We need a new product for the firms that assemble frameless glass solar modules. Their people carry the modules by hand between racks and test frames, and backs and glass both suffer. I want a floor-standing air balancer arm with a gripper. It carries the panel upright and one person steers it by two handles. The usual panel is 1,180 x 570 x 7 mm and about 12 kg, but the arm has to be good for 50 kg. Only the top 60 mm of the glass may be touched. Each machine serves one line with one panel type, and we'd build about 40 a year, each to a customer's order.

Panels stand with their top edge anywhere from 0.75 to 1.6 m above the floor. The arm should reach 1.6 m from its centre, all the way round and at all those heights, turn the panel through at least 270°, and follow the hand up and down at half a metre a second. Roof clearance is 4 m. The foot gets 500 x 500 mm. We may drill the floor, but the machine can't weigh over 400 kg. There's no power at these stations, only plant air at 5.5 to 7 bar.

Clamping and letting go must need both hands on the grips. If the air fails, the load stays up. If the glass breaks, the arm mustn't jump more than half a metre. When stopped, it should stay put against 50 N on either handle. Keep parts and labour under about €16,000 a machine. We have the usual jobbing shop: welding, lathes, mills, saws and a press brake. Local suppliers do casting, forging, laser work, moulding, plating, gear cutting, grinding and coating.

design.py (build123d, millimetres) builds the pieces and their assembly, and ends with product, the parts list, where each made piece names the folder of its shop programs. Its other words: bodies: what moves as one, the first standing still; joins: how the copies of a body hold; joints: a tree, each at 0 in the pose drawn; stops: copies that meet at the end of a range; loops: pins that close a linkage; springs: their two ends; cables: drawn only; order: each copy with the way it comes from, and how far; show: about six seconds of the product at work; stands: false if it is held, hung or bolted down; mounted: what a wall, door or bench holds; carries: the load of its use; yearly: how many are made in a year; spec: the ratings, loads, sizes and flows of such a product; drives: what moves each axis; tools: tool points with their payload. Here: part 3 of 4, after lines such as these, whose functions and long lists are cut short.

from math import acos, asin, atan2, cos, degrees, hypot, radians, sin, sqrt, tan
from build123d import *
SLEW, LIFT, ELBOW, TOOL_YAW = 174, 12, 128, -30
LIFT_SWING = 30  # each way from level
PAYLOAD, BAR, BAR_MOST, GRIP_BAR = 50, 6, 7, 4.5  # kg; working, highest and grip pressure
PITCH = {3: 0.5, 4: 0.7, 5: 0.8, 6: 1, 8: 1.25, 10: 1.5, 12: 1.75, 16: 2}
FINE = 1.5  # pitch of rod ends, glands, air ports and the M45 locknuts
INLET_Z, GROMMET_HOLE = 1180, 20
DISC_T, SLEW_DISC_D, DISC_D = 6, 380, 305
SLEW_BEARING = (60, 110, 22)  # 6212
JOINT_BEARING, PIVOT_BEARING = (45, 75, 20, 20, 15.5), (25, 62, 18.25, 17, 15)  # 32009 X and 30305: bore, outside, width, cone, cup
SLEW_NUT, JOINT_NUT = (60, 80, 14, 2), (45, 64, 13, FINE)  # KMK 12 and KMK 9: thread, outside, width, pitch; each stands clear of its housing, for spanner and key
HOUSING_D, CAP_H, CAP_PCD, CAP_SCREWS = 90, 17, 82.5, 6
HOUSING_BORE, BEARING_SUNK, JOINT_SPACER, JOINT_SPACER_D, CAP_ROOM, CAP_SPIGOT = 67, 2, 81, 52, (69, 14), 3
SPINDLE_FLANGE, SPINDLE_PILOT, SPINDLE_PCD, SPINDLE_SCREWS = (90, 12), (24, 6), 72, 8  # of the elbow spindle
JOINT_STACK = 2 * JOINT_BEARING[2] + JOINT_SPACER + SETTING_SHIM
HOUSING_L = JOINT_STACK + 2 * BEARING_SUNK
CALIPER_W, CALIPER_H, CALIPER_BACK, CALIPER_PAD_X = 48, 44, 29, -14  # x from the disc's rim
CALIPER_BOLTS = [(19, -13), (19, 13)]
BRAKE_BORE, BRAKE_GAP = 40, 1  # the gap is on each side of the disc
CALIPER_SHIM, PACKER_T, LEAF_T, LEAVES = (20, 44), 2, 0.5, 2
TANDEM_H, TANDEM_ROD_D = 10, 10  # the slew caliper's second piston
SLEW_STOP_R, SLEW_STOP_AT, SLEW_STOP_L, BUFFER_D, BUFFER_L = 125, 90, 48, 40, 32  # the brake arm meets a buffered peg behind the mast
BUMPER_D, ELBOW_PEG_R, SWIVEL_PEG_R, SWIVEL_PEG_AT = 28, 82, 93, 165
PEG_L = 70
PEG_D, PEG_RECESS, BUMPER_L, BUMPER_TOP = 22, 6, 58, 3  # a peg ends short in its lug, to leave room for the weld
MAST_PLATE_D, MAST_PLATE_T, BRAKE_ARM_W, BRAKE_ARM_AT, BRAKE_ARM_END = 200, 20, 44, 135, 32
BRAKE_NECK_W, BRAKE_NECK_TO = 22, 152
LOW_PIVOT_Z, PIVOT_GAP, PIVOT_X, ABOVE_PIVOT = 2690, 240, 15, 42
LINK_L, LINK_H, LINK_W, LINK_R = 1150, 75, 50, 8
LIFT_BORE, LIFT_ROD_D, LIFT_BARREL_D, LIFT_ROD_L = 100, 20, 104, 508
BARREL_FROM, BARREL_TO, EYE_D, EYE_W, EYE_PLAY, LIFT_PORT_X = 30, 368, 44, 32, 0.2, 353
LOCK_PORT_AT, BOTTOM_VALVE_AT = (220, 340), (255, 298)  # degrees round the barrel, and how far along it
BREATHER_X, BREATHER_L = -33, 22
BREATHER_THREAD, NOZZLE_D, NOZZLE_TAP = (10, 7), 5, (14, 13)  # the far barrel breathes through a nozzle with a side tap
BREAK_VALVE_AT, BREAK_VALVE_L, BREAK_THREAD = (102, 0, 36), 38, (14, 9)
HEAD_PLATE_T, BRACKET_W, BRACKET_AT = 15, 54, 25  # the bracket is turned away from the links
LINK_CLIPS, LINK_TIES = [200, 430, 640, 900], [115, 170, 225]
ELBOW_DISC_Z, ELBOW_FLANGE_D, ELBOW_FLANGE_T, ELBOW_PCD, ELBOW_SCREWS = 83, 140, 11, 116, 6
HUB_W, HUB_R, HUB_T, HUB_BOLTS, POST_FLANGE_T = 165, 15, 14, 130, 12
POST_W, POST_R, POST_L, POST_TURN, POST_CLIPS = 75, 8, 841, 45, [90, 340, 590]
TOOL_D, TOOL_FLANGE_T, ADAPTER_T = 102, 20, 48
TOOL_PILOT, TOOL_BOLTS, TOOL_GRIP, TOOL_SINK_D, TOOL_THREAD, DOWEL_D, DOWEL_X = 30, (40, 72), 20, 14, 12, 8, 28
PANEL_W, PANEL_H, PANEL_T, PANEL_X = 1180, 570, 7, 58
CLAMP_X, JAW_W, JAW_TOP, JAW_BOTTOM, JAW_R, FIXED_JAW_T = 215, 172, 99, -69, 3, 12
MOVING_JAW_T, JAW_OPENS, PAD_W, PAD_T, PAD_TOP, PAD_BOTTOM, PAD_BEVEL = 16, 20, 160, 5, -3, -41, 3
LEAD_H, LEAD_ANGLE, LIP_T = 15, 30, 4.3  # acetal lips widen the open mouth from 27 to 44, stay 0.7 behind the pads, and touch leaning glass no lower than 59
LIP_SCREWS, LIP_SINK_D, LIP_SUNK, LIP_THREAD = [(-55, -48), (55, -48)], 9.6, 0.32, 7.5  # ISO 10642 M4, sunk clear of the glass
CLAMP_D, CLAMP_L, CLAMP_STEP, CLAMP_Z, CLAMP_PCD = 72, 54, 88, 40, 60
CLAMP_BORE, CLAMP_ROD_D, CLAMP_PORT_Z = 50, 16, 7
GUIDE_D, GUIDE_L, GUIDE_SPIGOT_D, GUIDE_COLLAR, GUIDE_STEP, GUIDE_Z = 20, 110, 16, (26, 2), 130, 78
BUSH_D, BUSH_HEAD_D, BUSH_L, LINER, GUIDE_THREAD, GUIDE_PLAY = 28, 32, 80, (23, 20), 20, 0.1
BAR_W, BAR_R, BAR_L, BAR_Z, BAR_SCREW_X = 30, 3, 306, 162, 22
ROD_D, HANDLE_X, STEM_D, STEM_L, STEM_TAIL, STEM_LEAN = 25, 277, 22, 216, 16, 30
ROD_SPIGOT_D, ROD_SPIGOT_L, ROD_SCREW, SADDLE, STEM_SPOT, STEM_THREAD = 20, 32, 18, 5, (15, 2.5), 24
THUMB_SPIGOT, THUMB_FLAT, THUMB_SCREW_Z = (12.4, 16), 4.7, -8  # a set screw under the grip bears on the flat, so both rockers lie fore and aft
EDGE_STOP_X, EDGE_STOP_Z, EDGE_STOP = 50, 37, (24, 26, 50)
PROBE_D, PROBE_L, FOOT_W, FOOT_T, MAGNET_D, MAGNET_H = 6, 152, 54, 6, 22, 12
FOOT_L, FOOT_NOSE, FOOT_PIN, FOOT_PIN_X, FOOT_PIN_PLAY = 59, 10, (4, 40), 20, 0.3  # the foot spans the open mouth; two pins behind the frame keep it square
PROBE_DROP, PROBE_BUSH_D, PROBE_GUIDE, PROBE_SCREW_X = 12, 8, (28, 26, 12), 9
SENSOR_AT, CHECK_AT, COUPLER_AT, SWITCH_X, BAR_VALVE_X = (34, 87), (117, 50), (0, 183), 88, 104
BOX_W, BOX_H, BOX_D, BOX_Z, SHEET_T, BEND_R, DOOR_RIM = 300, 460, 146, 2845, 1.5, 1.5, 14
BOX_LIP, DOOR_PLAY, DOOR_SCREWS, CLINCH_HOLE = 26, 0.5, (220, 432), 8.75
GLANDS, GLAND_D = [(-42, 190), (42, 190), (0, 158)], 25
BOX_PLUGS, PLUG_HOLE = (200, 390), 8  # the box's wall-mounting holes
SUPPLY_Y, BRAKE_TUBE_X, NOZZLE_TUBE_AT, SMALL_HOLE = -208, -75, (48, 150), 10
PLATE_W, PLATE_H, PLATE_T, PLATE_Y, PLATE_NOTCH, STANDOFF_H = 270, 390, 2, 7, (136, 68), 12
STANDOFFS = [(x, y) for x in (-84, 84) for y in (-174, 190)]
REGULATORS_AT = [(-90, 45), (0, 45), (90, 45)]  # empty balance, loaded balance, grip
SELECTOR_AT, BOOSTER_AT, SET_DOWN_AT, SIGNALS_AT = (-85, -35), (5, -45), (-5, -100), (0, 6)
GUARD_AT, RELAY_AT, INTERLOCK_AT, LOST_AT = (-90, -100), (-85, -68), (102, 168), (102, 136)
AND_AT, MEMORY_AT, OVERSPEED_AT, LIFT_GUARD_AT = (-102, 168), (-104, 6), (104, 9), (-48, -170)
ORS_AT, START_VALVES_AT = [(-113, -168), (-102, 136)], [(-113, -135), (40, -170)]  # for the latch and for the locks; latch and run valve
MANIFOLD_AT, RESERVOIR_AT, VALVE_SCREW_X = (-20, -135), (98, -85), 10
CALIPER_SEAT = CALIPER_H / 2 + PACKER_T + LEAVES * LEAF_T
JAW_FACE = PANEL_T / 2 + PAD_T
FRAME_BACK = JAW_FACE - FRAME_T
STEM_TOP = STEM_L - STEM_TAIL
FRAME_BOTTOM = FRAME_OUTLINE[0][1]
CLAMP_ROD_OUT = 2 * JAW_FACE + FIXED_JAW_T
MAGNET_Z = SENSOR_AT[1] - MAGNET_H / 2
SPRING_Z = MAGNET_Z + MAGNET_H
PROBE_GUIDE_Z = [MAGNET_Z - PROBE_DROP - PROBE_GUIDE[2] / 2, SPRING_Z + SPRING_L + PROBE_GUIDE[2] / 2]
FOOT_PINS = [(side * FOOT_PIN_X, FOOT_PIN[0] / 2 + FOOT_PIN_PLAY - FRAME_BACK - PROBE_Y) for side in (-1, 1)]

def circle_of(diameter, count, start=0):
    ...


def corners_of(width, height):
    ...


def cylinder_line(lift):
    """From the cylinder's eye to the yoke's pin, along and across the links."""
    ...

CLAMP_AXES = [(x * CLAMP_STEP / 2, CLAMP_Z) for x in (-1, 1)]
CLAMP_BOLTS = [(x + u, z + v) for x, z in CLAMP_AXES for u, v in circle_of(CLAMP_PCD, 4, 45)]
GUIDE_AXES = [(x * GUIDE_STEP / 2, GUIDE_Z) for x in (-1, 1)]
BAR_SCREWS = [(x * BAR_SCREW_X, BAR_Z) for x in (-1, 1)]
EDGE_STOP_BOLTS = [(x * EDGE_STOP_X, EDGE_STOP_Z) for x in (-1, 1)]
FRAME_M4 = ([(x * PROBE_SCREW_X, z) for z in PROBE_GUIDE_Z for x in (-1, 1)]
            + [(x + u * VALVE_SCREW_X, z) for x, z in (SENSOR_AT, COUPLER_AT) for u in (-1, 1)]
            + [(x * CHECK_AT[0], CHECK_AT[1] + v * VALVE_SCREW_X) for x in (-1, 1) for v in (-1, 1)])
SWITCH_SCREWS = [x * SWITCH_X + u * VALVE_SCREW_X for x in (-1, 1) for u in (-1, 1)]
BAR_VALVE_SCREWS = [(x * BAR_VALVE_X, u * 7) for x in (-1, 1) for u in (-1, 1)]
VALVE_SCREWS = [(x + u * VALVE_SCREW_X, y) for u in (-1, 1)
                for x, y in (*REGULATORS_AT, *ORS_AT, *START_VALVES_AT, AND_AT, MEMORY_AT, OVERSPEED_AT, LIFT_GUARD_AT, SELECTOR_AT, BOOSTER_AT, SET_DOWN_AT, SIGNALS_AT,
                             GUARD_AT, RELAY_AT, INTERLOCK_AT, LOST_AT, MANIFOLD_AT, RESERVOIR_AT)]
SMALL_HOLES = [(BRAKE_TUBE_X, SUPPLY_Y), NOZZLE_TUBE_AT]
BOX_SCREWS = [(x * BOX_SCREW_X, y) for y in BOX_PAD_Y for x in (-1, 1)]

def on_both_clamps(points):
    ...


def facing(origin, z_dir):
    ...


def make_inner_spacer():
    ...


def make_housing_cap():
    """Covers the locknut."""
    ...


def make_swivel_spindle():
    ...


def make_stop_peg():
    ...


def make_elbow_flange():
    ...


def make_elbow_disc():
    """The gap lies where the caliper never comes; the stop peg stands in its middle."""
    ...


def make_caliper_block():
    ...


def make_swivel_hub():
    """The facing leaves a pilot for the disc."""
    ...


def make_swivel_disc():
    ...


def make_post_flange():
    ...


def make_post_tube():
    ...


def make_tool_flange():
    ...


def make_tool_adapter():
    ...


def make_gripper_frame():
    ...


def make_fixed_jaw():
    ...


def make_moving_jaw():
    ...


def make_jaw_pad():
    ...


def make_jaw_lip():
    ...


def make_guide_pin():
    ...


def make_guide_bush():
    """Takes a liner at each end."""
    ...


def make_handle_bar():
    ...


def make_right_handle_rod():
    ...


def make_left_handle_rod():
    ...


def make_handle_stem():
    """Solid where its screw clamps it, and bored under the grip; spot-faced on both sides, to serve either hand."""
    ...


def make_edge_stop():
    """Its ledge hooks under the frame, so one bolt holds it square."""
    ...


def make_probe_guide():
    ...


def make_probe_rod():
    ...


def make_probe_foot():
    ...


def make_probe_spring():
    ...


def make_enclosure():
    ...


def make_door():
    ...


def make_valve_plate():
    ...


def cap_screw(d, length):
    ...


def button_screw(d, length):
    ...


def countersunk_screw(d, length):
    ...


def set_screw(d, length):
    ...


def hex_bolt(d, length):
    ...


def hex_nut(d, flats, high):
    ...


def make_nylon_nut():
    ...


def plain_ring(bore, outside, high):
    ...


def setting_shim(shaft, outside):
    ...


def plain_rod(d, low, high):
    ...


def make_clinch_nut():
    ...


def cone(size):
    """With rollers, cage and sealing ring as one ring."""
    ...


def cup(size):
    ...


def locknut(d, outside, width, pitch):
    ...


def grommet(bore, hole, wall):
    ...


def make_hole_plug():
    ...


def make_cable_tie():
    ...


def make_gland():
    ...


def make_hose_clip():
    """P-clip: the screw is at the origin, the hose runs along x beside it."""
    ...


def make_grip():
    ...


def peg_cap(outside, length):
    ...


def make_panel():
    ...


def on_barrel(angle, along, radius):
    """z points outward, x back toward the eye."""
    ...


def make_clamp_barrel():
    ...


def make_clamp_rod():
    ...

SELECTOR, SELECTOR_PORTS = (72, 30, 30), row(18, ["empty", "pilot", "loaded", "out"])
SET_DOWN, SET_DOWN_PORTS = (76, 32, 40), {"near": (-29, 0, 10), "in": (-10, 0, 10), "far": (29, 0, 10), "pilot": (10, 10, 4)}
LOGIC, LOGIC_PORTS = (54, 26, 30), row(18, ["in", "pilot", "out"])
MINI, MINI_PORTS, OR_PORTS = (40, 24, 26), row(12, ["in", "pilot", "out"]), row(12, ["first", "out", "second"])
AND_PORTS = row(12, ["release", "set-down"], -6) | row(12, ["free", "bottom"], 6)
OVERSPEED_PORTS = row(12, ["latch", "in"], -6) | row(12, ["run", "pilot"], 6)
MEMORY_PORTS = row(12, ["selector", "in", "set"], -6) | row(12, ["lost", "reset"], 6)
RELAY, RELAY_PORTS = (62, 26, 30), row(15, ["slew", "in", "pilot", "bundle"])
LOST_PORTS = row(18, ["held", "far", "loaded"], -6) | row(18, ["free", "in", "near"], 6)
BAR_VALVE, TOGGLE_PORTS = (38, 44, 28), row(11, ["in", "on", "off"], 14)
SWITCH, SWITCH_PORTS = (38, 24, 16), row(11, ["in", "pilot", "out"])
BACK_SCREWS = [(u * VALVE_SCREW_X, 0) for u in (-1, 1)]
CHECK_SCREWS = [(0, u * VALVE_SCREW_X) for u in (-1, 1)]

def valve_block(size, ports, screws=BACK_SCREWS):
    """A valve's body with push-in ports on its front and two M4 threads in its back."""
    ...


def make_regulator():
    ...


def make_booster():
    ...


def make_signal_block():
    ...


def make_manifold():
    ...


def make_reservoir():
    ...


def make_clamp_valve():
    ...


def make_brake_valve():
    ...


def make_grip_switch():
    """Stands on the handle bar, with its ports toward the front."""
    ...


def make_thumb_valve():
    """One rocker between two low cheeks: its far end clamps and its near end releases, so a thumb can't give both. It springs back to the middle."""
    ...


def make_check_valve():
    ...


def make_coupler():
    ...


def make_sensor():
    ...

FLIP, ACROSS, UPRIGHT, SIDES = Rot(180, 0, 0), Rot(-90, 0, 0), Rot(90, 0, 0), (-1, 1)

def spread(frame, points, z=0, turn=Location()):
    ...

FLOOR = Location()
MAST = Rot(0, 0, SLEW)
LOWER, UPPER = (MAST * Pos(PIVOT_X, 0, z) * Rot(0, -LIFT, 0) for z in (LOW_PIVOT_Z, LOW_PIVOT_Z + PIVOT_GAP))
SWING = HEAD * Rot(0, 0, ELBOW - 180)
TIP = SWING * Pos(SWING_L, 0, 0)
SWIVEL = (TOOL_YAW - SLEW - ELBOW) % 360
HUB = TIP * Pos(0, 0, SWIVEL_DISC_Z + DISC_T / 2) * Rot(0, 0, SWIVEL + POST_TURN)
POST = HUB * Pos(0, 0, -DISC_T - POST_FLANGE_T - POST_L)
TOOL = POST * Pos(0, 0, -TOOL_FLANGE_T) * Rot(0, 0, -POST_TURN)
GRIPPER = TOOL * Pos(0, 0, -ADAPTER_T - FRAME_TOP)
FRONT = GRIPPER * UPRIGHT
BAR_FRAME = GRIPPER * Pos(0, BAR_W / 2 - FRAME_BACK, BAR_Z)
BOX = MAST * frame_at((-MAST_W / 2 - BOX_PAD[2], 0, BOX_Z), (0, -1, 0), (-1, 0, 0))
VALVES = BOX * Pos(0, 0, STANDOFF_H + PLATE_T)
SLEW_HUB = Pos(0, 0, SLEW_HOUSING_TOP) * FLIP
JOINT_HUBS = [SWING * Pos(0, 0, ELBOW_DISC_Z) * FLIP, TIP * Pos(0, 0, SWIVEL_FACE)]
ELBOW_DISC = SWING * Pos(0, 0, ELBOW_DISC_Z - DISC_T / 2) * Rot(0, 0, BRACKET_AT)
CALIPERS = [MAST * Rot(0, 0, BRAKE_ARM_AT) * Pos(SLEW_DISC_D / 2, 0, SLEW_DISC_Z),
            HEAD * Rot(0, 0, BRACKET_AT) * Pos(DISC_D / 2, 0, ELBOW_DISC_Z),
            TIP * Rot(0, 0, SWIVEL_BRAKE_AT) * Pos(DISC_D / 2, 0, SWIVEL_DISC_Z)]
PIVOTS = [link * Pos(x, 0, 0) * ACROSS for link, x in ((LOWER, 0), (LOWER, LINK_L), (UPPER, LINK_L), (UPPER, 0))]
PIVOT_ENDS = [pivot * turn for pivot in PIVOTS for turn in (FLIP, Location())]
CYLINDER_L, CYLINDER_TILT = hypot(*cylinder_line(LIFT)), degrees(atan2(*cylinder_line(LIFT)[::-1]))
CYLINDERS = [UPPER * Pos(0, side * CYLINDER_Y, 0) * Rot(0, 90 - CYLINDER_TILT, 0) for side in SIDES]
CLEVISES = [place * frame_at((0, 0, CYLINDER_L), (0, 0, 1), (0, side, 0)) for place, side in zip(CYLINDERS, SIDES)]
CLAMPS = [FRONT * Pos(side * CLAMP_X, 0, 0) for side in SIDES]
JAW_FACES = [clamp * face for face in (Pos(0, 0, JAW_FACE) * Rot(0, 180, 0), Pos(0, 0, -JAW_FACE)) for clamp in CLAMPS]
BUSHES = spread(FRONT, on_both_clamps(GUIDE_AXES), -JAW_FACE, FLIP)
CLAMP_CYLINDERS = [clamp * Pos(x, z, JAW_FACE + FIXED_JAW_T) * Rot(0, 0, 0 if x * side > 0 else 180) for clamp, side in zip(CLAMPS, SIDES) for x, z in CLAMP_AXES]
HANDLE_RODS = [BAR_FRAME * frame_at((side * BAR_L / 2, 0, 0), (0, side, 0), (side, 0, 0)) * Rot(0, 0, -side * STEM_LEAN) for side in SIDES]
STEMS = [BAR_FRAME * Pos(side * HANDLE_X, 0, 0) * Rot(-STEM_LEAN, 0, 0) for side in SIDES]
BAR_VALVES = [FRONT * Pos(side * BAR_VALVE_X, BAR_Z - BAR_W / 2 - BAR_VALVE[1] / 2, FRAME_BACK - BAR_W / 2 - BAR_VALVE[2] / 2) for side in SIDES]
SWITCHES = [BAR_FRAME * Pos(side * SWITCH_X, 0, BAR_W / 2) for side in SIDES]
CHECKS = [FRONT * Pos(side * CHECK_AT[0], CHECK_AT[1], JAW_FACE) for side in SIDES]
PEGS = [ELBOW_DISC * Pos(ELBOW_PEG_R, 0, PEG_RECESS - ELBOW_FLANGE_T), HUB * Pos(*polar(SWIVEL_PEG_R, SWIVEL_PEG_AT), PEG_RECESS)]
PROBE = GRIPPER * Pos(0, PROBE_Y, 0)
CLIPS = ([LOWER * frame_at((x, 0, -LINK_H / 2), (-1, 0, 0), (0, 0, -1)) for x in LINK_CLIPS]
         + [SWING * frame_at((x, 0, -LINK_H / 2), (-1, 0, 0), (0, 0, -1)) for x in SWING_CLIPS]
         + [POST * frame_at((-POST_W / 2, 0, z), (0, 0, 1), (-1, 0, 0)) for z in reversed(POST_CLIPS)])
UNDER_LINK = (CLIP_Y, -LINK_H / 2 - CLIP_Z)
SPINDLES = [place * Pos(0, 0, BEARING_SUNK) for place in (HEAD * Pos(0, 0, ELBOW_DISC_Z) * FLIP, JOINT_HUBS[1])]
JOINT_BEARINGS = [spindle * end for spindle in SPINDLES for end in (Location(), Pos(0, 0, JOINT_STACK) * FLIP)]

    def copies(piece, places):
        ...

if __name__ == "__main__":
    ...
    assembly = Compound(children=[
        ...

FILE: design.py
        *copies(cup(JOINT_BEARING), JOINT_BEARINGS),  # Joint bearing outer
        *copies(cone(JOINT_BEARING), JOINT_BEARINGS),  # Joint bearing inner
        *copies(make_inner_spacer(), [spindle * Pos(0, 0, JOINT_BEARING[3]) for spindle in SPINDLES]),  # Inner spacer
        *copies(setting_shim(JOINT_BEARING[0], JOINT_SPACER_D), [spindle * Pos(0, 0, JOINT_BEARING[3] + JOINT_SPACER) for spindle in SPINDLES]),  # Joint setting shim
        *copies(locknut(*JOINT_NUT), [spindle * Pos(0, 0, JOINT_STACK) for spindle in SPINDLES]),  # Joint locknut
        *copies(make_housing_cap(), [hub * Pos(0, 0, HOUSING_L) for hub in JOINT_HUBS]),  # Housing cap
        *copies(button_screw(3, 25), [screw for hub in JOINT_HUBS for screw in spread(hub, circle_of(CAP_PCD, CAP_SCREWS), HOUSING_L + CAP_H)]),  # Housing cap screw
        ELBOW_DISC * Pos(0, 0, -ELBOW_FLANGE_T) * make_elbow_flange(),  # Elbow flange-1
        ELBOW_DISC * make_elbow_disc(),  # Elbow disc-1
        *copies(button_screw(8, 16), spread(ELBOW_DISC, circle_of(ELBOW_PCD, ELBOW_SCREWS, 30), DISC_T)),  # Disc screw
        *copies(make_stop_peg(), PEGS),  # Stop peg
        *copies(peg_cap(BUMPER_D, BUMPER_L), [place * Pos(0, 0, PEG_L) for place in PEGS]),  # Bumper
        CALIPERS[2] * Pos(CALIPER_BOLTS[0][0], 0, CALIPER_SEAT) * make_caliper_block(),  # Caliper block-1

        SPINDLES[1] * make_swivel_spindle(),  # Swivel spindle-1
        HUB * make_swivel_hub(),  # Swivel hub-1
        HUB * Pos(0, 0, -DISC_T) * make_swivel_disc(),  # Swivel disc-1
        POST * Pos(0, 0, POST_L) * make_post_flange(),  # Post flange-1
        *copies(plain_ring(13, 24, 2.5), spread(POST, corners_of(HUB_BOLTS, HUB_BOLTS), POST_L, FLIP)),  # Post washer
        *copies(hex_bolt(12, 35), spread(POST, corners_of(HUB_BOLTS, HUB_BOLTS), POST_L - 2.5, FLIP)),  # Post bolt
        POST * make_post_tube(),  # Post tube-1
        TOOL * make_tool_flange(),  # Tool flange-1
        *copies(make_hose_clip(), CLIPS),  # Hose clip
        *copies(button_screw(4, 6), [clip * Pos(0, 0, 2) for clip in CLIPS]),  # Clip screw
        *copies(make_cable_tie(), [LOWER * Pos(x, *UNDER_LINK) for x in LINK_TIES]),  # Cable tie

        TOOL * Pos(0, 0, -ADAPTER_T) * make_tool_adapter(),  # Tool adapter-1
        TOOL * Pos(DOWEL_X, 0, -14) * plain_rod(DOWEL_D, 0, 24),  # Tool dowel-1
        *copies(cap_screw(8, 30), spread(TOOL, corners_of(*TOOL_BOLTS), -TOOL_GRIP, FLIP)),  # Tool screw
        FRONT * Pos(0, 0, FRAME_BACK) * make_gripper_frame(),  # Gripper frame-1
        *copies(make_fixed_jaw(), [clamp * Pos(0, 0, JAW_FACE) for clamp in CLAMPS]),  # Fixed jaw
        *copies(make_moving_jaw(), [clamp * Pos(0, 0, -JAW_FACE - MOVING_JAW_T) for clamp in CLAMPS]),  # Moving jaw
        *copies(make_jaw_pad(), JAW_FACES),  # Jaw pad
        *copies(make_jaw_lip(), JAW_FACES),  # Jaw lip
        *copies(countersunk_screw(4, 10), [screw for face in JAW_FACES for screw in spread(face, LIP_SCREWS, LIP_T - LIP_SUNK)]),  # Lip screw
        *copies(make_guide_pin(), spread(FRONT, on_both_clamps(GUIDE_AXES), FRAME_BACK, FLIP)),  # Guide pin
        *copies(countersunk_screw(10, 30), spread(FRONT, on_both_clamps(GUIDE_AXES), JAW_FACE + FIXED_JAW_T)),  # Guide screw
        *copies(make_guide_bush(), BUSHES),  # Guide bush
        *copies(plain_ring(GUIDE_D, *LINER), [bush * Pos(0, 0, z) for bush in BUSHES for z in (0, BUSH_L - LINER[1])]),  # Guide liner
        *copies(make_clamp_barrel(), CLAMP_CYLINDERS),  # Clamp barrel
        *copies(make_clamp_rod(), CLAMP_CYLINDERS),  # Clamp rod
        *copies(cap_screw(5, 70), spread(FRONT, on_both_clamps(CLAMP_BOLTS), JAW_FACE + FIXED_JAW_T + CLAMP_L - 6)),  # Clamp screw
        *copies(cap_screw(8, 30), spread(FRONT, on_both_clamps(CLAMP_AXES), -JAW_FACE - MOVING_JAW_T, FLIP)),  # Jaw screw

        *copies(make_edge_stop(), [FRONT * Pos(x, 0, FRAME_BACK) for x, _ in EDGE_STOP_BOLTS]),  # Edge stop
        *copies(hex_bolt(8, 50), spread(FRONT, EDGE_STOP_BOLTS, JAW_FACE)),  # Edge stop bolt
        *copies(plain_ring(8.4, 24, 2), spread(FRONT, EDGE_STOP_BOLTS, FRAME_BACK - EDGE_STOP[1], FLIP)),  # Edge stop washer
        *copies(make_nylon_nut(), spread(FRONT, EDGE_STOP_BOLTS, FRAME_BACK - EDGE_STOP[1] - 2, FLIP)),  # Edge stop nut
        *copies(make_probe_guide(), [FRONT * Pos(0, z, JAW_FACE) for z in PROBE_GUIDE_Z]),  # Probe guide
        *copies(plain_ring(PROBE_D + 0.06, PROBE_BUSH_D, PROBE_GUIDE[2]), [PROBE * Pos(0, 0, z - PROBE_GUIDE[2] / 2) for z in PROBE_GUIDE_Z]),  # Probe bush
        PROBE * make_probe_rod(),  # Probe rod-1
        PROBE * make_probe_foot(),  # Probe foot-1
        *copies(plain_rod(FOOT_PIN[0], 0, FOOT_PIN[1]), spread(PROBE, FOOT_PINS)),  # Probe pin
        PROBE * Pos(0, 0, SPRING_Z) * make_probe_spring(),  # Probe spring-1
        PROBE * Pos(0, 0, MAGNET_Z) * plain_ring(PROBE_D, MAGNET_D, MAGNET_H),  # Magnet collar-1
        FRONT * Pos(*SENSOR_AT, JAW_FACE) * make_sensor(),  # Probe sensor-1
        FRONT * Pos(*COUPLER_AT, JAW_FACE) * make_coupler(),  # Tube coupler-1
        *copies(make_check_valve(), CHECKS),  # Check valve
        *copies(cap_screw(4, 18), spread(FRONT, FRAME_M4, FRAME_BACK, FLIP)),  # Frame screw
        BAR_FRAME * make_handle_bar(),  # Handle bar-1
        *copies(button_screw(8, 30), spread(FRONT, BAR_SCREWS, JAW_FACE)),  # Bar screw
        HANDLE_RODS[0] * make_left_handle_rod(),  # Left handle rod-1
        HANDLE_RODS[1] * make_right_handle_rod(),  # Right handle rod-1
        *copies(button_screw(8, 20), [BAR_FRAME * Pos(side * (BAR_L / 2 - ROD_SCREW), 0, BAR_W / 2) for side in SIDES]),  # Rod screw
        *copies(make_handle_stem(), STEMS),  # Handle stem
        *copies(button_screw(8, 35), [stem * facing((side * (STEM_D / 2 - STEM_SPOT[1]), 0, 0), (side, 0, 0)) for stem, side in zip(STEMS, SIDES)]),  # Stem screw
        *copies(make_grip(), [stem * Pos(0, 0, STEM_TOP) for stem in STEMS]),  # Grip
        *copies(make_thumb_valve(), [stem * Pos(0, 0, STEM_TOP) for stem in STEMS]),  # Thumb valve
        *copies(set_screw(3, 6), [stem * facing((0, THUMB_FLAT + 6, STEM_TOP + THUMB_SCREW_Z), (0, 1, 0)) for stem in STEMS]),  # Thumb valve screw
        *copies(make_grip_switch(), SWITCHES),  # Grip switch
        *copies(button_screw(4, 22), [BAR_FRAME * Pos(x, 0, BAR_W / 2 + SWITCH[2]) for x in SWITCH_SCREWS]),  # Switch screw
        BAR_VALVES[0] * make_clamp_valve(),  # Clamp valve-1
        BAR_VALVES[1] * make_brake_valve(),  # Brake valve-1
        *copies(cap_screw(4, 50), spread(BAR_FRAME, BAR_VALVE_SCREWS, -BAR_W / 2 - BAR_VALVE[1], FLIP)),  # Bar valve screw
        GRIPPER * Pos(PANEL_X, 0, 0) * make_panel(),  # Panel-1

        BOX * make_enclosure(),  # Enclosure-1
        *copies(button_screw(8, 12), spread(BOX, BOX_SCREWS, SHEET_T)),  # Box screw
        *copies(plain_ring(6, CLINCH_HOLE, STANDOFF_H), spread(BOX, STANDOFFS)),  # Standoff
        *copies(make_clinch_nut(), spread(BOX, corners_of(*DOOR_SCREWS), BOX_D - SHEET_T, FLIP)),  # Clinch nut
        *copies(make_gland(), spread(BOX, GLANDS, 0, FLIP)),  # Gland
        *copies(hex_nut(GLAND_D, 32, 6), spread(BOX, GLANDS, SHEET_T)),  # Gland nut
        BOX * Pos(0, SUPPLY_Y, SHEET_T) * grommet(13, GROMMET_HOLE, SHEET_T),  # Box grommet-1
        *copies(grommet(5, SMALL_HOLE, SHEET_T), spread(BOX, SMALL_HOLES, SHEET_T)),  # Small grommet
        *copies(make_hole_plug(), spread(BOX, corners_of(*BOX_PLUGS), 0, FLIP)),  # Hole plug
        BOX * Pos(0, 0, STANDOFF_H) * make_valve_plate(),  # Valve plate-1
        *copies(button_screw(6, 10), spread(VALVES, STANDOFFS)),  # Plate screw
        *copies(make_regulator(), spread(VALVES, REGULATORS_AT)),  # Regulator
        VALVES * Pos(*SELECTOR_AT) * valve_block(SELECTOR, SELECTOR_PORTS),  # Selector valve-1
        VALVES * Pos(*BOOSTER_AT) * make_booster(),  # Booster-1
        VALVES * Pos(*SET_DOWN_AT) * valve_block(SET_DOWN, SET_DOWN_PORTS),  # Set-down valve-1
        VALVES * Pos(*GUARD_AT) * valve_block(LOGIC, LOGIC_PORTS),  # Supply guard-1
        VALVES * Pos(*LIFT_GUARD_AT) * valve_block(MINI, MINI_PORTS),  # Lift guard-1
        VALVES * Pos(*OVERSPEED_AT) * valve_block(MINI, OVERSPEED_PORTS),  # Overspeed valve-1
        *copies(valve_block(MINI, MINI_PORTS), spread(VALVES, START_VALVES_AT)),  # Start valve
        *copies(valve_block(MINI, OR_PORTS), spread(VALVES, ORS_AT)),  # Or valve
        VALVES * Pos(*AND_AT) * valve_block(MINI, AND_PORTS),  # And valve-1
        VALVES * Pos(*MEMORY_AT) * valve_block(MINI, MEMORY_PORTS),  # Load memory-1
        VALVES * Pos(*INTERLOCK_AT) * valve_block(LOGIC, LOGIC_PORTS),  # Release interlock-1
        VALVES * Pos(*LOST_AT) * valve_block(RELAY, LOST_PORTS),  # Lost panel valve-1
        VALVES * Pos(*RELAY_AT) * valve_block(RELAY, RELAY_PORTS),  # Brake relay-1
        VALVES * Pos(*SIGNALS_AT) * make_signal_block(),  # Signal block-1
        VALVES * Pos(*MANIFOLD_AT) * make_manifold(),  # Manifold-1
        VALVES * Pos(*RESERVOIR_AT) * make_reservoir(),  # Reservoir-1
        *copies(button_screw(4, 10), spread(BOX, VALVE_SCREWS, STANDOFF_H, FLIP)),  # Valve screw
        BOX * Pos(0, 0, BOX_D + SHEET_T) * FLIP * make_door(),  # Door-1
        *copies(button_screw(6, 8), spread(BOX, corners_of(*DOOR_SCREWS), BOX_D + SHEET_T)),  # Door screw
    ])


# ================================================================ the product
def at(frame, x=0, y=0, z=0):
    return [round(v, 3) for v in (frame * Pos(x, y, z)).position]


def way(frame, x=0, y=0, z=0):
    return [round(v, 6) for v in ((frame * Pos(x, y, z)).position - frame.position).normalized()]


def step_in(frame, x=0, y=0, z=0):
    return [round(v, 3) for v in (frame * Pos(x, y, z)).position - frame.position]


def n(name, first=1, last=None):
    """The copies first to last of a piece."""
    return [f"{name}-{k}" for k in range(first, (last or first) + 1)]


def one(*names):
    return [f"{name}-1" for name in names]


def caliper_shims(k):
    return n("Caliper packer", k) + n("Caliper shim", LEAVES * (k - 1) + 1, LEAVES * k)


def put(names, frame=FLOOR, direction=(0, 0, 1), travel=80):
    return {"put": names, "from": way(frame, *direction), "travel": travel}


def group(name, *steps):
    return {"group": name, "steps": list(steps)}


def made(name, material, finish, **more):
    return {name: {"folder": name.lower().replace(" ", "_"), "material": material, "finish": finish, **more}}


def unit(name, finish, grams, *threads, **more):
    return {"bought": name, "finish": finish, "grams": grams, **({"threads": list(threads)} if threads else {}), **more}


def thread(male, d, start, end, pitch=None):
    return {"male": male, "d": d, "pitch": pitch or PITCH[d], "from": list(start), "to": list(end)}


def back_threads(screws=BACK_SCREWS):
    return [thread(False, 4, (x, y, 0), (x, y, 10)) for x, y in screws]


def bearing(size, name, grams):
    return unit(f"{name}, {size[0]} x {size[1]} x {size[2]}", "steel", grams, material="bearing steel 100Cr6")


ORANGE, GREY, BLACK, ZINC, ALU = "#f0500a paint", "#8b8e90 paint", "blackened steel", "zinc steel", "aluminium"
S235, S355, C45, POM, AL6061 = "mild steel S235", "structural steel S355", "steel C45", "acetal (POM)", "aluminium 6061-T6"
LIFT_CYLINDER = ("low-friction air cylinder, bore 100, stroke 240, stainless barrel, bushed rear eye 30, long rod M16x1.5, magnet piston, "
                 "air cushions of 20 J at both ends, spring-applied rod lock 5 kN, 10 bar")
CLAMP_CYLINDER = "round compact air cylinder, bore 50, stroke 25, pulls by air, returns by spring, 10 bar"
CALIPER = "caliper disc brake with air cylinder, bore 40, two live pads, for a 6 mm disc, 10 bar"
SLEW_CALIPER = "caliper disc brake with tandem air cylinder, 2 x bore 40, two live pads, for a 6 mm disc, 10 bar"
BALL, TAPER = "sealed ball bearing {}-2RS", "tapered roller bearing {}, greased, with Nilos sealing ring"
BREATHER_STUD = thread(True, BREATHER_THREAD[0], (0, 0, 0), (0, 0, -BREATHER_THREAD[1]), 1)
CALIPER_PORT = thread(False, 5, (CALIPER_BACK, 0, 12), (CALIPER_BACK - 6, 0, 12))

PIECES = {}
for piece_name in ("Base plate", "Gusset", "Top tie", "Box pad", "Caliper block"):
    PIECES |= made(piece_name, S235, ORANGE)
for piece_name in ("Column", "Column flange", "Slew housing", "Housing flange", "Mast plate", "Mast tube", "Lower link", "Upper link", "Link boss", "Yoke tube", "Yoke arm",
                   "Clevis", "Head plate", "Head tube", "Swing tube", "Joint housing", "Elbow flange", "Swivel hub", "Post flange", "Post tube",
                   "Tool flange", "Tool adapter", "Gripper frame", "Slew stop", "Stop peg"):
    PIECES |= made(piece_name, S355, ORANGE)
for piece_name in ("Slew spindle", "Swivel spindle", "Slew inner spacer", "Inner spacer", "Pivot spacer"):
    PIECES |= made(piece_name, S355, "steel")
for piece_name in ("Slew disc", "Elbow disc", "Swivel disc", "Pivot pin", "Cylinder pin", "Clevis pin", "Guide bush"):
    PIECES |= made(piece_name, C45, BLACK)
for piece_name in ("Pivot collar", "Cylinder sleeve", "Pin cap"):
    PIECES |= made(piece_name, C45, ORANGE)
for piece_name in ("Housing cap", "Handle bar", "Handle stem", "Probe guide"):
    PIECES |= made(piece_name, AL6061, ORANGE)
for piece_name in ("Left handle rod", "Right handle rod"):
    PIECES |= made(piece_name, AL6061, "#18191a anodised aluminium")
PIECES |= (made("Edge stop", POM, "black plastic") | made("Jaw lip", POM, "black plastic") | made("Guide pin", C45, "chrome") | made("Jaw pad", "rubber NBR", "black rubber")
           | made("Elbow spindle", "alloy steel 42CrMo4", "steel") | made("Probe spring", "spring steel", ZINC)
           | made("Fixed jaw", AL6061, "#5f6b69 anodised aluminium") | made("Moving jaw", AL6061, "#5f6b69 anodised aluminium")
           | made("Probe rod", "stainless steel 303", "stainless steel", threads=[thread(True, 6, (0, 0, 0), (0, 0, FOOT_T))])
           | made("Probe foot", AL6061, ORANGE, threads=[thread(False, 6, (0, 0, 0), (0, 0, FOOT_T))])
           | made("Enclosure", "steel DC01", GREY) | made("Door", "steel DC01", GREY) | made("Valve plate", "galvanised steel DX51D", ZINC)
           | made("Caliper packer", "stainless steel 304", "stainless steel") | made("Caliper shim", "stainless steel 304", "stainless steel"))
# The screws of pivots, elbow spindle, bearing caps, calipers, jaws and handles, and the probe's foot go in with threadlocker; it is no listed join
PIECES |= {name: {"bought": size} for name, size in {
    "Anchor washer": "ISO7089 M16", "Anchor nut": "ISO4032 M16", "Filter bolt": "ISO4017 M8x12", "Flange washer": "ISO7089 M12", "Flange bolt": "ISO4017 M12x40",
    "Spindle screw": "ISO4762 M8x25", "Slew caliper screw": "ISO4762 M8x70", "Caliper screw": "ISO4762 M8x60", "Pin screw": "ISO10642 M10x25",
    "Jam nut": "ISO4035 M16x1.5", "Clevis clip": "DIN6799 12",
    "Housing cap screw": "ISO7380 M3x25", "Disc screw": "ISO7380 M8x16", "Lip screw": "ISO10642 M4x10", "Probe pin": "ISO2338 4x40",
    "Post washer": "ISO7089 M12", "Post bolt": "ISO4017 M12x35", "Clip screw": "ISO7380 M4x6", "Tool dowel": "ISO2338 8x24", "Tool screw": "ISO4762 M8x30",
    "Guide screw": "ISO10642 M10x30", "Clamp screw": "ISO4762 M5x70", "Jaw screw": "ISO4762 M8x30", "Edge stop bolt": "ISO4017 M8x50", "Edge stop nut": "ISO7040 M8",
    "Frame screw": "ISO4762 M4x18", "Bar screw": "ISO7380 M8x30", "Rod screw": "ISO7380 M8x20", "Stem screw": "ISO7380 M8x35", "Switch screw": "ISO7380 M4x22",
    "Bar valve screw": "ISO4762 M4x50", "Box screw": "ISO7380 M8x12", "Standoff": "STANDOFF M6x12", "Clinch nut": "CLINCH M6", "Plate screw": "ISO7380 M6x10",
    "Thumb valve screw": "ISO4026 M3x6", "Valve screw": "ISO7380 M4x10", "Door screw": "ISO7380 M6x8"}.items()}
for piece_name in ("Pin screw", "Guide screw", "Clamp screw", "Plate screw", "Door screw", "Rod screw", "Bar screw"):
    PIECES[piece_name]["finish"] = ZINC
PIECES |= {
    "Anchor stud": unit("bonded floor anchor M16, the end above the floor", ZINC, 70, thread(True, 16, (0, 0, 0), (0, 0, -45)), material="steel"),
    "Filter regulator": unit("filter-regulator G1/2 with lockout valve, gauge and wall bracket, 10 bar", "dark grey paint", 1100),
    "Air plug": unit("quick-coupling plug for 12 mm air hose", BLACK, 45, material="steel"),
    "Column grommet": unit("grommet 13 x 20 x 8", "black rubber", 4, material="rubber"),
    "Mast grommet": unit("grommet 13 x 20 x 10", "black rubber", 3, material="rubber"),
    "Box grommet": unit("grommet 13 x 20 x 1.5", "black rubber", 2, material="rubber"),
    "Small grommet": unit("grommet 5 x 10 x 1.5", "black rubber", 1, material="rubber"),
    "Hole plug": unit("blind grommet 8 x 1.5", "dark grey plastic", 1, material="rubber"),
    "Slew bearing outer": bearing(SLEW_BEARING, BALL.format(6212), 520), "Slew bearing inner": bearing(SLEW_BEARING, BALL.format(6212), 270),
    "Joint bearing outer": bearing(JOINT_BEARING, TAPER.format("32009 X"), 115), "Joint bearing inner": bearing(JOINT_BEARING, TAPER.format("32009 X"), 225),
    "Pivot bearing outer": bearing(PIVOT_BEARING, TAPER.format(30305), 90), "Pivot bearing inner": bearing(PIVOT_BEARING, TAPER.format(30305), 170),
    "Pivot shim": unit("peelable shim ring 32 x 38 x 0.5", "stainless steel", 1, material="steel"),
    "Pivot setting shim": unit("pack of hardened shim rings 25 x 32 x 1, in steps of 0.05", "steel", 2, material="steel"),
    "Joint setting shim": unit("pack of hardened shim rings 45 x 52 x 1, in steps of 0.05", "steel", 4, material="steel"),
    "Slew buffer": unit("polyurethane buffer cap 22 x 40 x 32, 90 Shore A", "black rubber", 35, material="rubber"),
    "Bumper": unit("rubber cap 22 x 28 x 58", "black rubber", 18, material="rubber"),
    "Slew locknut": unit("self-locking bearing nut KMK 12, M60x2", BLACK, 190, thread(False, 60, (0, 0, 0), (0, 0, SLEW_NUT[2]), SLEW_NUT[3]), material="steel"),
    "Joint locknut": unit("self-locking bearing nut KMK 9, M45x1.5", BLACK, 140, thread(False, 45, (0, 0, 0), (0, 0, JOINT_NUT[2]), FINE), material="steel"),
    "Caliper": unit(CALIPER, "#55585a paint", 290, CALIPER_PORT), "Brake piston": unit(CALIPER, "dark grey paint", 50),
    "Slew caliper": unit(SLEW_CALIPER, "#55585a paint", 370, CALIPER_PORT), "Slew brake piston": unit(SLEW_CALIPER, "dark grey paint", 80),
    "Air elbow": unit("push-in elbow M5 for 4 mm tube", "black plastic", 5, thread(True, 5, (0, 0, 0), (0, 0, -4))),
    "Yoke bush": unit("PTFE-lined plain bush 16 x 18 x 20", "bronze", 8, material="bronze"),
    "Lift barrel": unit(LIFT_CYLINDER, "chrome", 3350, thread(False, 16, (2 - LIFT_BARREL_D / 2, 0, LIFT_PORT_X), (14 - LIFT_BARREL_D / 2, 0, LIFT_PORT_X), FINE),
                        thread(False, 5, *[at(on_barrel(*LOCK_PORT_AT, LIFT_BARREL_D / 2 - depth)) for depth in (1, 7)]),
                        thread(False, BREATHER_THREAD[0], (BREATHER_X, 0, BARREL_FROM), (BREATHER_X, 0, BARREL_FROM + BREATHER_THREAD[1]), 1)),
    "Lift rod": unit(LIFT_CYLINDER, "chrome", 1750, thread(True, 16, (0, 0, 0), (0, 0, -36), FINE)),
    "Holding valve": unit("pilot-operated check valve, free into the cylinder, with gauge port and hand bleed, M16x1.5 to M14x1.5, 10 bar", "brass", 250, thread(True, 16, (0, 0, 0), (0, 0, -9), FINE),
                          thread(False, BREAK_THREAD[0], BREAK_VALVE_AT, (BREAK_VALVE_AT[0] - BREAK_THREAD[1], *BREAK_VALVE_AT[1:]), FINE)),
    "Hose-break valve": unit("air fuse M14x1.5 for 10 mm tube, shuts at 300 l/min out of the cylinder, resets through its bleed, 10 bar", "black plastic", 30,
                             thread(True, BREAK_THREAD[0], (0, 0, 0), (0, 0, -BREAK_THREAD[1]), FINE)),
    "Speed nozzle": unit("back-pressure nozzle M10x1, bore 5, with side tap for 4 mm tube", "brass", 20, BREATHER_STUD),
    "Breather": unit("sintered breather M10x1", "brass", 15, BREATHER_STUD),
    "Bottom valve": unit("magnet-operated 3/2 air valve, normally open, on a band clamp for a 104 barrel, 4 mm tube, 8 bar", "black plastic", 55),
    "Hose clip": unit("P-clip 17 mm", "black plastic", 3, material="PA6"),
    "Cable tie": unit("cable tie 7.6 mm", "#2b5fa8 plastic", 1, material="PA6"),
    "Guide liner": unit("PTFE-lined plain bush 20 x 23 x 20", "bronze", 15, material="bronze"),
    "Probe bush": unit("self-lubricating polymer plain bush 6 x 8 x 12", "#d8c878 plastic", 1, material="acetal (POM)"),
    "Clamp barrel": unit(CLAMP_CYLINDER, "#3f4a63 paint", 380, thread(False, 5, (0, CLAMP_D / 2 - 1, CLAMP_PORT_Z), (0, CLAMP_D / 2 - 7, CLAMP_PORT_Z))),
    "Clamp rod": unit(CLAMP_CYLINDER, "chrome", 150, thread(False, 8, (0, 0, -CLAMP_ROD_OUT), (0, 0, 18 - CLAMP_ROD_OUT))),
    "Magnet collar": unit("clamp-on shaft collar 6 x 22 x 12 with ring magnet", "black plastic", 18),
    "Probe sensor": unit("magnet-operated 3/2 air valve with two outlets, 4 mm tube, 8 bar", "#9cc4dc plastic", 30, *back_threads()),
    "Tube coupler": unit("distributor block, a bundle of six 4 mm tubes and two of four 3 mm tubes to ten ports", "black plastic", 50, *back_threads()),
    "Check valve": unit("pilot-operated check valve with three outlets, 4 mm tube, 10 bar", ALU, 35, *back_threads(CHECK_SCREWS)),
    "Grip": unit("open rubber hand grip 22 x 100", "black rubber", 55, material="rubber"),
    "Yoke plug": unit("rubber plug for 40 x 6 tube", "black rubber", 8, material="rubber"),
    "Arm pad": unit("self-adhesive foam edge guard 32 x 55, 550 long", "black rubber", 100, material="rubber"),
    "Edge stop washer": unit("large washer ISO 7093, 8.4 x 24 x 2", ZINC, 6, material="steel"),
    "Thumb valve": unit("thumb rocker valve, two 3/2 air valves, spring-centred, on a 12.4 spigot with a flat, 3 mm tubes, 10 bar", "black plastic", 35),
    "Grip switch": unit("3/2 pressure switch valve, opens above a pilot of 2 to 8 bar as set, 4 mm tube", ALU, 45),
    "Clamp valve": unit("air-piloted bistable 5/2 valve, reset dominant, with hand override, four outlets, and throttle and quick exhaust on port 5, 4 mm tube, 10 bar", "#55585a paint", 120),
    "Brake valve": unit("toggle 5/2 air valve, 4 mm tube, 10 bar", "black plastic", 90),
    "Panel": unit("thin-film glass solar module 1180 x 570 x 7", "#0b0d0b plastic", 11500, material="glass", prop=True),
    "Gland": unit("hose gland M25x1.5", "black plastic", 20, thread(True, GLAND_D, (0, 0, 0), (0, 0, -10), FINE), material="PA6"),
    "Gland nut": unit("gland locknut M25x1.5", "black plastic", 4, thread(False, GLAND_D, (0, 0, 0), (0, 0, 6), FINE), material="PA6"),
    "Regulator": unit("precision air regulator 0 to 8 bar with gauge, bleed under 0.5 l/min", "#2f3336 paint", 340, *back_threads()),
    "Selector valve": unit("air-piloted 3/2 selector valve, 4 mm tube, 10 bar", ALU, 150, *back_threads()),
    "Booster": unit("volume booster 1:1, relieving, with inlet non-return valve and open silencer, 1200 l/min, 10 bar", ALU, 520, *back_threads()),
    "Set-down valve": unit("air-piloted 3/2 valve, normally open, with two 10 mm outlets, and a 1.7 mm throttle and a 1.8 bar check valve in its exhaust, 10 bar", ALU, 260, *back_threads()),
    "Lost panel valve": unit("3/2 air valve with opposed pilots, held open by its spring, three outlets, 4 mm tube, 10 bar", ALU, 120, *back_threads()),
    "Brake relay": unit("air-piloted 3/2 valve, normally open, with inlet non-return valve and two outlets, 4 mm tube, 10 bar", ALU, 120, *back_threads()),
    "Signal block": unit("distributor block, a bundle of seven 4 mm tubes and two galleries to nineteen ports", "black plastic", 130, *back_threads()),
    "Supply guard": unit("3/2 pressure switch valve, opens above a pilot of 2 to 8 bar as set, 4 mm tube", "#2b5fa8 paint", 130, *back_threads()),
    "Lift guard": unit("3/2 pressure switch valve, opens 3 s after its pilot passes 1 to 6 bar as set, and shuts at once, 4 mm tube", "#2b5fa8 paint", 90, *back_threads()),
    "Overspeed valve": unit("low-pressure 3/2 diaphragm valve, shuts above a pilot of 5 to 50 mbar as set, two outlets, 4 mm tube, 8 bar", "#2b5fa8 paint", 70, *back_threads()),
    "Start valve": unit("air-piloted 3/2 valve, normally shut, 4 mm tube, 10 bar", ALU, 60, *back_threads()),
    "Or valve": unit("shuttle (OR) valve, 4 mm tube, 10 bar", ALU, 45, *back_threads()),
    "And valve": unit("two-pressure (AND) valve with two outlets, 4 mm tube, 10 bar", ALU, 50, *back_threads()),
    "Load memory": unit("air-piloted bistable 3/2 valve, reset dominant, with hand override and two outlets, 4 mm tube, 10 bar", ALU, 70, *back_threads()),
    "Release interlock": unit("3/2 pressure switch valve, shuts above a pilot of 1 to 6 bar as set, with a one-way throttle in its outlet", "#2b5fa8 paint", 110, *back_threads()),
    "Manifold": unit("nine-way air manifold, 12 mm inlet, two ports ahead of its non-return valve", ALU, 330, *back_threads()),
    "Reservoir": unit("air reservoir 0.4 l with foot and drain, 16 bar", "stainless steel", 550, *back_threads()),
}

BOX_VALVES = (n("Regulator", 1, 3) + n("Start valve", 1, 2) + n("Or valve", 1, 2)
              + one("Selector valve", "Booster", "Set-down valve", "Supply guard", "Lift guard", "Overspeed valve", "And valve", "Load memory", "Release interlock", "Lost panel valve",
                    "Brake relay", "Signal block", "Manifold", "Reservoir"))
BODIES = {
    "pedestal": one("Base plate"),
    "mast": (one("Slew spindle", "Slew locknut", "Slew inner spacer", "Mast plate", "Mast tube", "Top tie", "Mast grommet", "Slew caliper", "Air elbow", "Pivot pin", "Cylinder pin",
                 "Enclosure", "Box grommet", "Valve plate", "Door", "Pivot spacer", "Pivot setting shim")
             + BOX_VALVES + caliper_shims(1) + n("Pivot setting shim", 4) + n("Small grommet", 1, 2) + n("Hole plug", 1, 4) + n("Pivot shim", 1, 2) + n("Pivot shim", 7, 8)
             + n("Slew bearing inner", 1, 2) + n("Box pad", 1, 2) + n("Slew caliper screw", 1, 2) + n("Pivot bearing inner", 1, 2) + n("Pivot bearing inner", 7, 8) + n("Pivot spacer", 4)
             + n("Pivot collar", 1, 2) + n("Cylinder sleeve", 1, 2) + n("Pin cap", 1, 2) + n("Pin screw", 1, 2) + n("Pin screw", 7, 8) + n("Box screw", 1, 4) + n("Standoff", 1, 4)
             + n("Clinch nut", 1, 4) + n("Gland", 1, 3) + n("Gland nut", 1, 3) + n("Plate screw", 1, 4) + n("Valve screw", 1, len(VALVE_SCREWS)) + n("Door screw", 1, 4)),
    "lower link": (one("Lower link", "Yoke tube") + n("Link boss", 1, 2) + n("Pivot bearing outer", 1, 4) + n("Yoke arm", 1, 2) + n("Yoke bush", 1, 2) + n("Yoke plug", 1, 2)
                   + n("Hose clip", 1, 4) + n("Clip screw", 1, 4) + n("Cable tie", 1, len(LINK_TIES))),
    "upper link": one("Upper link") + n("Link boss", 3, 4) + n("Pivot bearing outer", 5, 8),
    "head": (one("Head plate", "Head tube", "Elbow spindle", "Inner spacer", "Joint locknut", "Caliper") + n("Top tie", 2) + n("Air elbow", 2) + n("Caliper screw", 1, 2) + n("Pivot shim", 3, 6)
             + n("Spindle screw", 1, SPINDLE_SCREWS) + n("Pivot bearing inner", 3, 6) + n("Pivot spacer", 2, 3) + n("Pivot pin", 2, 3) + n("Pivot collar", 3, 6) + n("Pin screw", 3, 6)
             + n("Joint bearing inner", 1, 2) + n("Pivot setting shim", 2, 3) + one("Joint setting shim") + caliper_shims(2)),
    "swing arm": (one("Swing tube", "Elbow flange", "Elbow disc", "Stop peg", "Bumper", "Caliper block", "Arm pad") + n("Joint housing", 1, 2) + n("Joint bearing outer", 1, 4)
                  + n("Housing cap", 1, 2) + n("Housing cap screw", 1, 12) + n("Disc screw", 1, 6) + n("Caliper", 2) + n("Air elbow", 3)
                  + n("Caliper screw", 3, 4) + caliper_shims(3) + n("Hose clip", 5, 7) + n("Clip screw", 5, 7)),
    "post": (one("Swivel spindle", "Swivel hub", "Swivel disc", "Post flange", "Post tube", "Tool flange", "Tool adapter", "Tool dowel",
                 "Gripper frame", "Probe spring", "Probe sensor", "Tube coupler", "Handle bar", "Left handle rod", "Right handle rod", "Clamp valve", "Brake valve")
             + n("Stop peg", 2) + n("Bumper", 2) + n("Joint bearing inner", 3, 4) + n("Inner spacer", 2) + n("Joint setting shim", 2) + n("Joint locknut", 2)
             + n("Hose clip", 8, 10) + n("Clip screw", 8, 10) + n("Air elbow", 4, 7)
             + [copy for name in ("Fixed jaw", "Jaw pad", "Jaw lip", "Edge stop", "Edge stop bolt", "Edge stop washer", "Edge stop nut", "Probe guide", "Probe bush", "Check valve", "Bar screw",
                                  "Rod screw", "Handle stem", "Stem screw", "Grip", "Thumb valve", "Thumb valve screw", "Grip switch") for copy in n(name, 1, 2)]
             + [copy for name in ("Post washer", "Post bolt", "Tool screw", "Lip screw", "Guide pin", "Guide screw", "Clamp barrel", "Switch screw", "Bar valve screw") for copy in n(name, 1, 4)]
             + n("Clamp screw", 1, 16) + n("Frame screw", 1, len(FRAME_M4))),
    "panel": one("Panel"),
    "probe": one("Probe rod", "Probe foot", "Magnet collar") + n("Probe pin", 1, 2),
}
CYLINDER_NAMES, JAW_NAMES, BRAKE_NAMES = ("far", "near"), ("left", "right"), ("slew", "elbow", "swivel")
BREATHER_NAMES = ("Speed nozzle", "Breather")
BRAKES = [one("Slew caliper", "Slew brake piston"), *[n("Caliper", k) + n("Brake piston", k) for k in (1, 2)]]
for k in (1, 2):
    BODIES[f"{CYLINDER_NAMES[k - 1]} barrel"] = n("Lift barrel", k) + n("Holding valve", k) + n("Hose-break valve", k) + n("Air elbow", k + 7) + one(BREATHER_NAMES[k - 1])
    BODIES[f"{CYLINDER_NAMES[k - 1]} rod"] = n("Lift rod", k) + n("Jam nut", k) + n("Clevis", k) + n("Clevis pin", k) + n("Clevis clip", k)
    BODIES[f"{JAW_NAMES[k - 1]} jaw"] = (n("Moving jaw", k) + n("Jaw pad", k + 2) + n("Jaw lip", k + 2) + n("Lip screw", 2 * k + 3, 2 * k + 4) + n("Guide liner", 4 * k - 3, 4 * k)
                                         + [copy for name in ("Guide bush", "Clamp rod", "Jaw screw") for copy in n(name, 2 * k - 1, 2 * k)])
BODIES["far barrel"] += one("Bottom valve")
for brake_name, (_, piston_copy) in zip(BRAKE_NAMES, BRAKES):
    BODIES[f"{brake_name} pad"] = [piston_copy]

WELDS = [  # MIG fillet welds
    ("Column-1", "Base plate-1"), ("Column flange-1", "Column-1"), *[(gusset, other) for gusset in n("Gusset", 1, 4) for other in one("Column", "Base plate")],
    ("Housing flange-1", "Slew housing-1"), ("Slew spindle-1", "Mast plate-1"), ("Mast tube-1", "Mast plate-1"), ("Top tie-1", "Mast tube-1"),
    ("Box pad-1", "Mast tube-1"), ("Box pad-2", "Mast tube-1"), ("Link boss-1", "Lower link-1"), ("Link boss-2", "Lower link-1"), ("Link boss-3", "Upper link-1"),
    ("Link boss-4", "Upper link-1"), ("Yoke tube-1", "Lower link-1"), ("Yoke arm-1", "Yoke tube-1"), ("Yoke arm-2", "Yoke tube-1"),
    ("Head tube-1", "Head plate-1"), ("Top tie-2", "Head tube-1"), ("Joint housing-1", "Swing tube-1"), ("Joint housing-2", "Swing tube-1"), ("Elbow flange-1", "Joint housing-1"),
    ("Slew stop-1", "Housing flange-1"), ("Stop peg-1", "Elbow flange-1"), ("Stop peg-2", "Swivel hub-1"),
    ("Caliper block-1", "Swing tube-1"), ("Swivel spindle-1", "Swivel hub-1"), ("Post tube-1", "Post flange-1"), ("Tool flange-1", "Post tube-1"), ("Gripper frame-1", "Tool adapter-1")]
PRESSED = [  # dowels, plain bushes and clinch parts are sold oversize and drawn at the size of their holes
    *[(f"Pivot bearing outer-{k}", f"Link boss-{(k + 1) // 2}") for k in range(1, 9)],
    *[(f"Joint bearing outer-{k}", f"Joint housing-{(k + 1) // 2}") for k in range(1, 5)], *[(copy, "Slew housing-1") for copy in n("Slew bearing outer", 1, 2)],
    *[(f"Guide liner-{k}", f"Guide bush-{(k + 1) // 2}") for k in range(1, 9)], *[(f"Probe bush-{k}", f"Probe guide-{k}") for k in (1, 2)],
    *[(copy, "Probe foot-1") for copy in n("Probe pin", 1, 2)], ("Slew buffer-1", "Slew stop-1"),
    *[(f"Bumper-{k}", f"Stop peg-{k}") for k in (1, 2)], *[(f"Yoke bush-{k}", f"Yoke arm-{k}") for k in (1, 2)],
    *[(f"Guide bush-{k}", f"Moving jaw-{(k + 1) // 2}") for k in range(1, 5)], ("Tool dowel-1", "Tool adapter-1"),
    *[(copy, "Yoke tube-1") for copy in n("Yoke plug", 1, 2)], *[(f"Grip-{k}", f"Handle stem-{k}") for k in (1, 2)],
    *[(copy, "Enclosure-1") for copy in n("Standoff", 1, 4) + n("Clinch nut", 1, 4)]]
JOINS = ([[*pair, "weld"] for pair in WELDS] + [[*pair, "press"] for pair in PRESSED]
         + [[f"Jaw pad-{k}", jaw, "glue"] for k, jaw in enumerate(n("Fixed jaw", 1, 2) + n("Moving jaw", 1, 2), 1)]
         + [["Column grommet-1", "Column-1", "snap"], ["Mast grommet-1", "Mast tube-1", "snap"], ["Box grommet-1", "Enclosure-1", "snap"],
            ["Magnet collar-1", "Probe rod-1", "clamp"], ["Bottom valve-1", "Lift barrel-1", "clamp"], ["Arm pad-1", "Swing tube-1", "glue"]]
         + [[copy, "Enclosure-1", "snap"] for copy in n("Hole plug", 1, 4) + n("Small grommet", 1, 2)])


def between_stops(angle, clear):
    """The range of a joint whose peg stands at angle from an arm that it must miss by clear."""
    return [round(clear - angle % 360, 2), round(360 - clear - angle % 360, 2)]


SLEW_RANGE = between_stops(SLEW + BRAKE_ARM_AT - SLEW_STOP_AT, degrees(asin((BRAKE_NECK_W + BUFFER_D) / 2 / SLEW_STOP_R)))
ELBOW_RANGE = between_stops(ELBOW - 180, degrees(asin((BRACKET_W + BUMPER_D) / 2 / ELBOW_PEG_R)))
SWIVEL_RANGE = between_stops(SWIVEL + POST_TURN + SWIVEL_PEG_AT - 180, degrees(asin((LINK_W + BUMPER_D) / 2 / SWIVEL_PEG_R)))
LIFT_RANGE = [-LIFT_SWING - LIFT, LIFT_SWING - LIFT]
STROKE = [round(hypot(*cylinder_line(angle)) - CYLINDER_L, 2) for angle in (LIFT_SWING, -LIFT_SWING)]
PLUMB, RAISE = [0, 0, 1], way(MAST, y=-1)

# Slew, elbow and swivel are pushed by hand and have brakes but no drives; with the elbow straight the tool is 2,030 from the column's axis.
JOINTS = [
    {"name": "slew", "type": "hinge", "on": "pedestal", "moves": "mast", "at": at(SLEW_HUB), "axis": PLUMB, "range": SLEW_RANGE},
    {"name": "lift", "type": "hinge", "on": "mast", "moves": "lower link", "at": at(PIVOTS[0]), "axis": RAISE, "range": LIFT_RANGE},
    {"name": "upper pivot", "type": "hinge", "on": "mast", "moves": "upper link", "at": at(PIVOTS[3]), "axis": RAISE},
    {"name": "head pivot", "type": "hinge", "on": "lower link", "moves": "head", "at": at(PIVOTS[1]), "axis": RAISE},
    {"name": "elbow", "type": "hinge", "on": "head", "moves": "swing arm", "at": at(SWING), "axis": PLUMB, "range": ELBOW_RANGE},
    {"name": "swivel", "type": "hinge", "on": "swing arm", "moves": "post", "at": at(TIP), "axis": PLUMB, "range": SWIVEL_RANGE},
    # A jaw could close 5 further, to grip glass from 3 thick; its range ends on this panel
    *[{"name": f"{side} clamp", "type": "slide", "on": "post", "moves": f"{side} jaw", "at": at(clamp, y=GUIDE_Z), "axis": way(GRIPPER, y=1), "range": [0, JAW_OPENS]}
      for side, clamp in zip(JAW_NAMES, CLAMPS)],
    *[{"name": f"{side} eye", "type": "hinge", "on": "mast", "moves": f"{side} barrel", "at": at(place), "axis": RAISE} for side, place in zip(CYLINDER_NAMES, CYLINDERS)],
    *[{"name": f"{side} stroke", "type": "slide", "on": f"{side} barrel", "moves": f"{side} rod", "at": at(place, z=BARREL_TO), "axis": way(place, z=1), "range": STROKE}
      for side, place in zip(CYLINDER_NAMES, CYLINDERS)],
    *[{"name": f"{name} brake", "type": "slide", "on": body, "moves": f"{name} pad", "at": at(place, CALIPER_PAD_X), "axis": [0, 0, -1], "range": [0, BRAKE_GAP]}
      for name, body, place in zip(BRAKE_NAMES, ("mast", "head", "swing arm"), CALIPERS)],
    {"name": "probe", "type": "slide", "on": "post", "moves": "probe", "at": at(PROBE, z=PROBE_GUIDE_Z[0]), "axis": PLUMB, "range": [-PROBE_DROP, FRAME_BOTTOM - FOOT_T],
     "holds_by": one("Probe foot", "Panel"), "after": {"left clamp": JAW_OPENS, "right clamp": JAW_OPENS, "panel": 90}},
    {"name": "panel", "type": "slide", "on": "post", "moves": "panel", "at": at(GRIPPER), "axis": [0, 0, -1], "range": [0, 120], "comes_out": True,
     "holds_by": ["Jaw pad-3", "Panel-1"], "after": {"left clamp": JAW_OPENS, "right clamp": JAW_OPENS}},
]
LOOPS = [{"between": ["upper link", "head"], "at": at(PIVOTS[2]), "axis": RAISE},
         *[{"between": [f"{side} rod", "lower link"], "at": at(place), "axis": RAISE} for side, place in zip(CYLINDER_NAMES, CLEVISES)]]
STOPS = [*[{"joint": joint, "at": end, "between": pair} for joint, ends, pair in (("slew", SLEW_RANGE, one("Slew buffer", "Mast plate")), ("elbow", ELBOW_RANGE, one("Bumper", "Head plate")),
                                                                                    ("swivel", SWIVEL_RANGE, ["Bumper-2", "Swing tube-1"])) for end in ends],
         *[{"joint": "lift", "at": end, "between": ["Lift rod-2", "Lift barrel-2"]} for end in LIFT_RANGE],
         {"joint": "panel", "at": 0, "between": one("Panel", "Edge stop")}, {"joint": "probe", "at": -PROBE_DROP, "between": one("Magnet collar", "Probe guide")},
         {"joint": "probe", "at": FRAME_BOTTOM - FOOT_T, "between": one("Probe foot", "Gripper frame")}]


def pull(bore, rod, bar):
    """Newtons on a piston's rod side."""
    return 0.7854 * (bore ** 2 - rod ** 2) * bar / 10


# Both lift cylinders pull on a lever of PIVOT_GAP x cos(lift) and the load hangs on LINK_L x cos(lift): one pressure balances it at every height.
# The lift ends on the air cushions in its cylinders: 8 J each, from 25 degrees a second at rated load.
# The slew brake holds 205 N m at a friction of 0.4, which is 100 N on the handles at full reach.
DRIVES = [
    {"joint": "lift", "by": ["Lift barrel-2", "Lift rod-2"], "rated": round(2 * pull(LIFT_BORE, LIFT_ROD_D, BAR) * PIVOT_GAP / 1000),
     "peak": round(2 * pull(LIFT_BORE, LIFT_ROD_D, BAR_MOST) * PIVOT_GAP / 1000), "speed": 25, "brake": True},
    *[{"joint": f"{side} clamp", "by": [f"Clamp barrel-{k}", f"Clamp rod-{k}"], "rated": round(2 * (pull(CLAMP_BORE, CLAMP_ROD_D, GRIP_BAR) - 60)),
       "peak": round(2 * (pull(CLAMP_BORE, CLAMP_ROD_D, BAR_MOST) - 60)), "speed": 25, "brake": True} for side, k in zip(JAW_NAMES, (1, 3))],
    *[{"joint": f"{name} brake", "by": pair, "rated": round(sum(pull(BRAKE_BORE, rod, BAR) for rod in rods)), "peak": round(sum(pull(BRAKE_BORE, rod, BAR_MOST) for rod in rods)), "speed": 5}
      for name, pair, rods in zip(BRAKE_NAMES, BRAKES, ([0, TANDEM_ROD_D], [0], [0]))],
]

X, Y, Z, BACK_X, BACK_Y, BACK_Z = (1, 0, 0), (0, 1, 0), (0, 0, 1), (-1, 0, 0), (0, -1, 0), (0, 0, -1)


def rings(name, k):
    return [f"{name} bearing outer-{k}", f"{name} bearing inner-{k}"]


def pivot_bearings(k):
    return [put(rings("Pivot", 2 * k - 1), PIVOT_ENDS[2 * k - 2], Z, 30), put(n("Pivot spacer", k), PIVOTS[k - 1], Z, 60),
            put(n("Pivot setting shim", k), PIVOTS[k - 1], Z, 25), put(rings("Pivot", 2 * k), PIVOTS[k - 1], Z, 30)]


def pivot_pin(k):
    return [put(n("Pivot pin", k), PIVOTS[k - 1], Z, 100),
            *[put(n(name, end), PIVOT_ENDS[end - 1], Z, 35) for end in (2 * k - 1, 2 * k) for name in ("Pivot shim", "Pivot collar", "Pin screw")]]


def cups(k):
    return [put(n("Joint bearing outer", 2 * k - 1), JOINT_HUBS[k - 1], BACK_Z, 30), put(n("Joint bearing outer", 2 * k), JOINT_HUBS[k - 1], Z, 30)]


def close_joint(k):
    """The spindle stands in its housing; the rest slides on from the open end."""
    return [put(part, JOINT_HUBS[k - 1], Z, travel) for part, travel in ((n("Inner spacer", k), 125), (n("Joint setting shim", k), 45), (n("Joint bearing inner", 2 * k), 40),
                                                                         (n("Joint locknut", k), 30), (n("Housing cap", k), 30), (n("Housing cap screw", 6 * k - 5, 6 * k), 30))]


def brake(k):
    screws = n("Slew caliper screw", 1, 2) if k == 1 else n("Caliper screw", 2 * k - 3, 2 * k - 2)
    return [group(f"caliper {k}", {"put": BRAKES[k - 1]}, *[put([shim], travel=10) for shim in caliper_shims(k)]), put([f"@caliper {k}"], CALIPERS[k - 1], X, 80),
            put(screws, FLOOR, BACK_Z, 80), put(n("Air elbow", k), CALIPERS[k - 1], X, 15)]
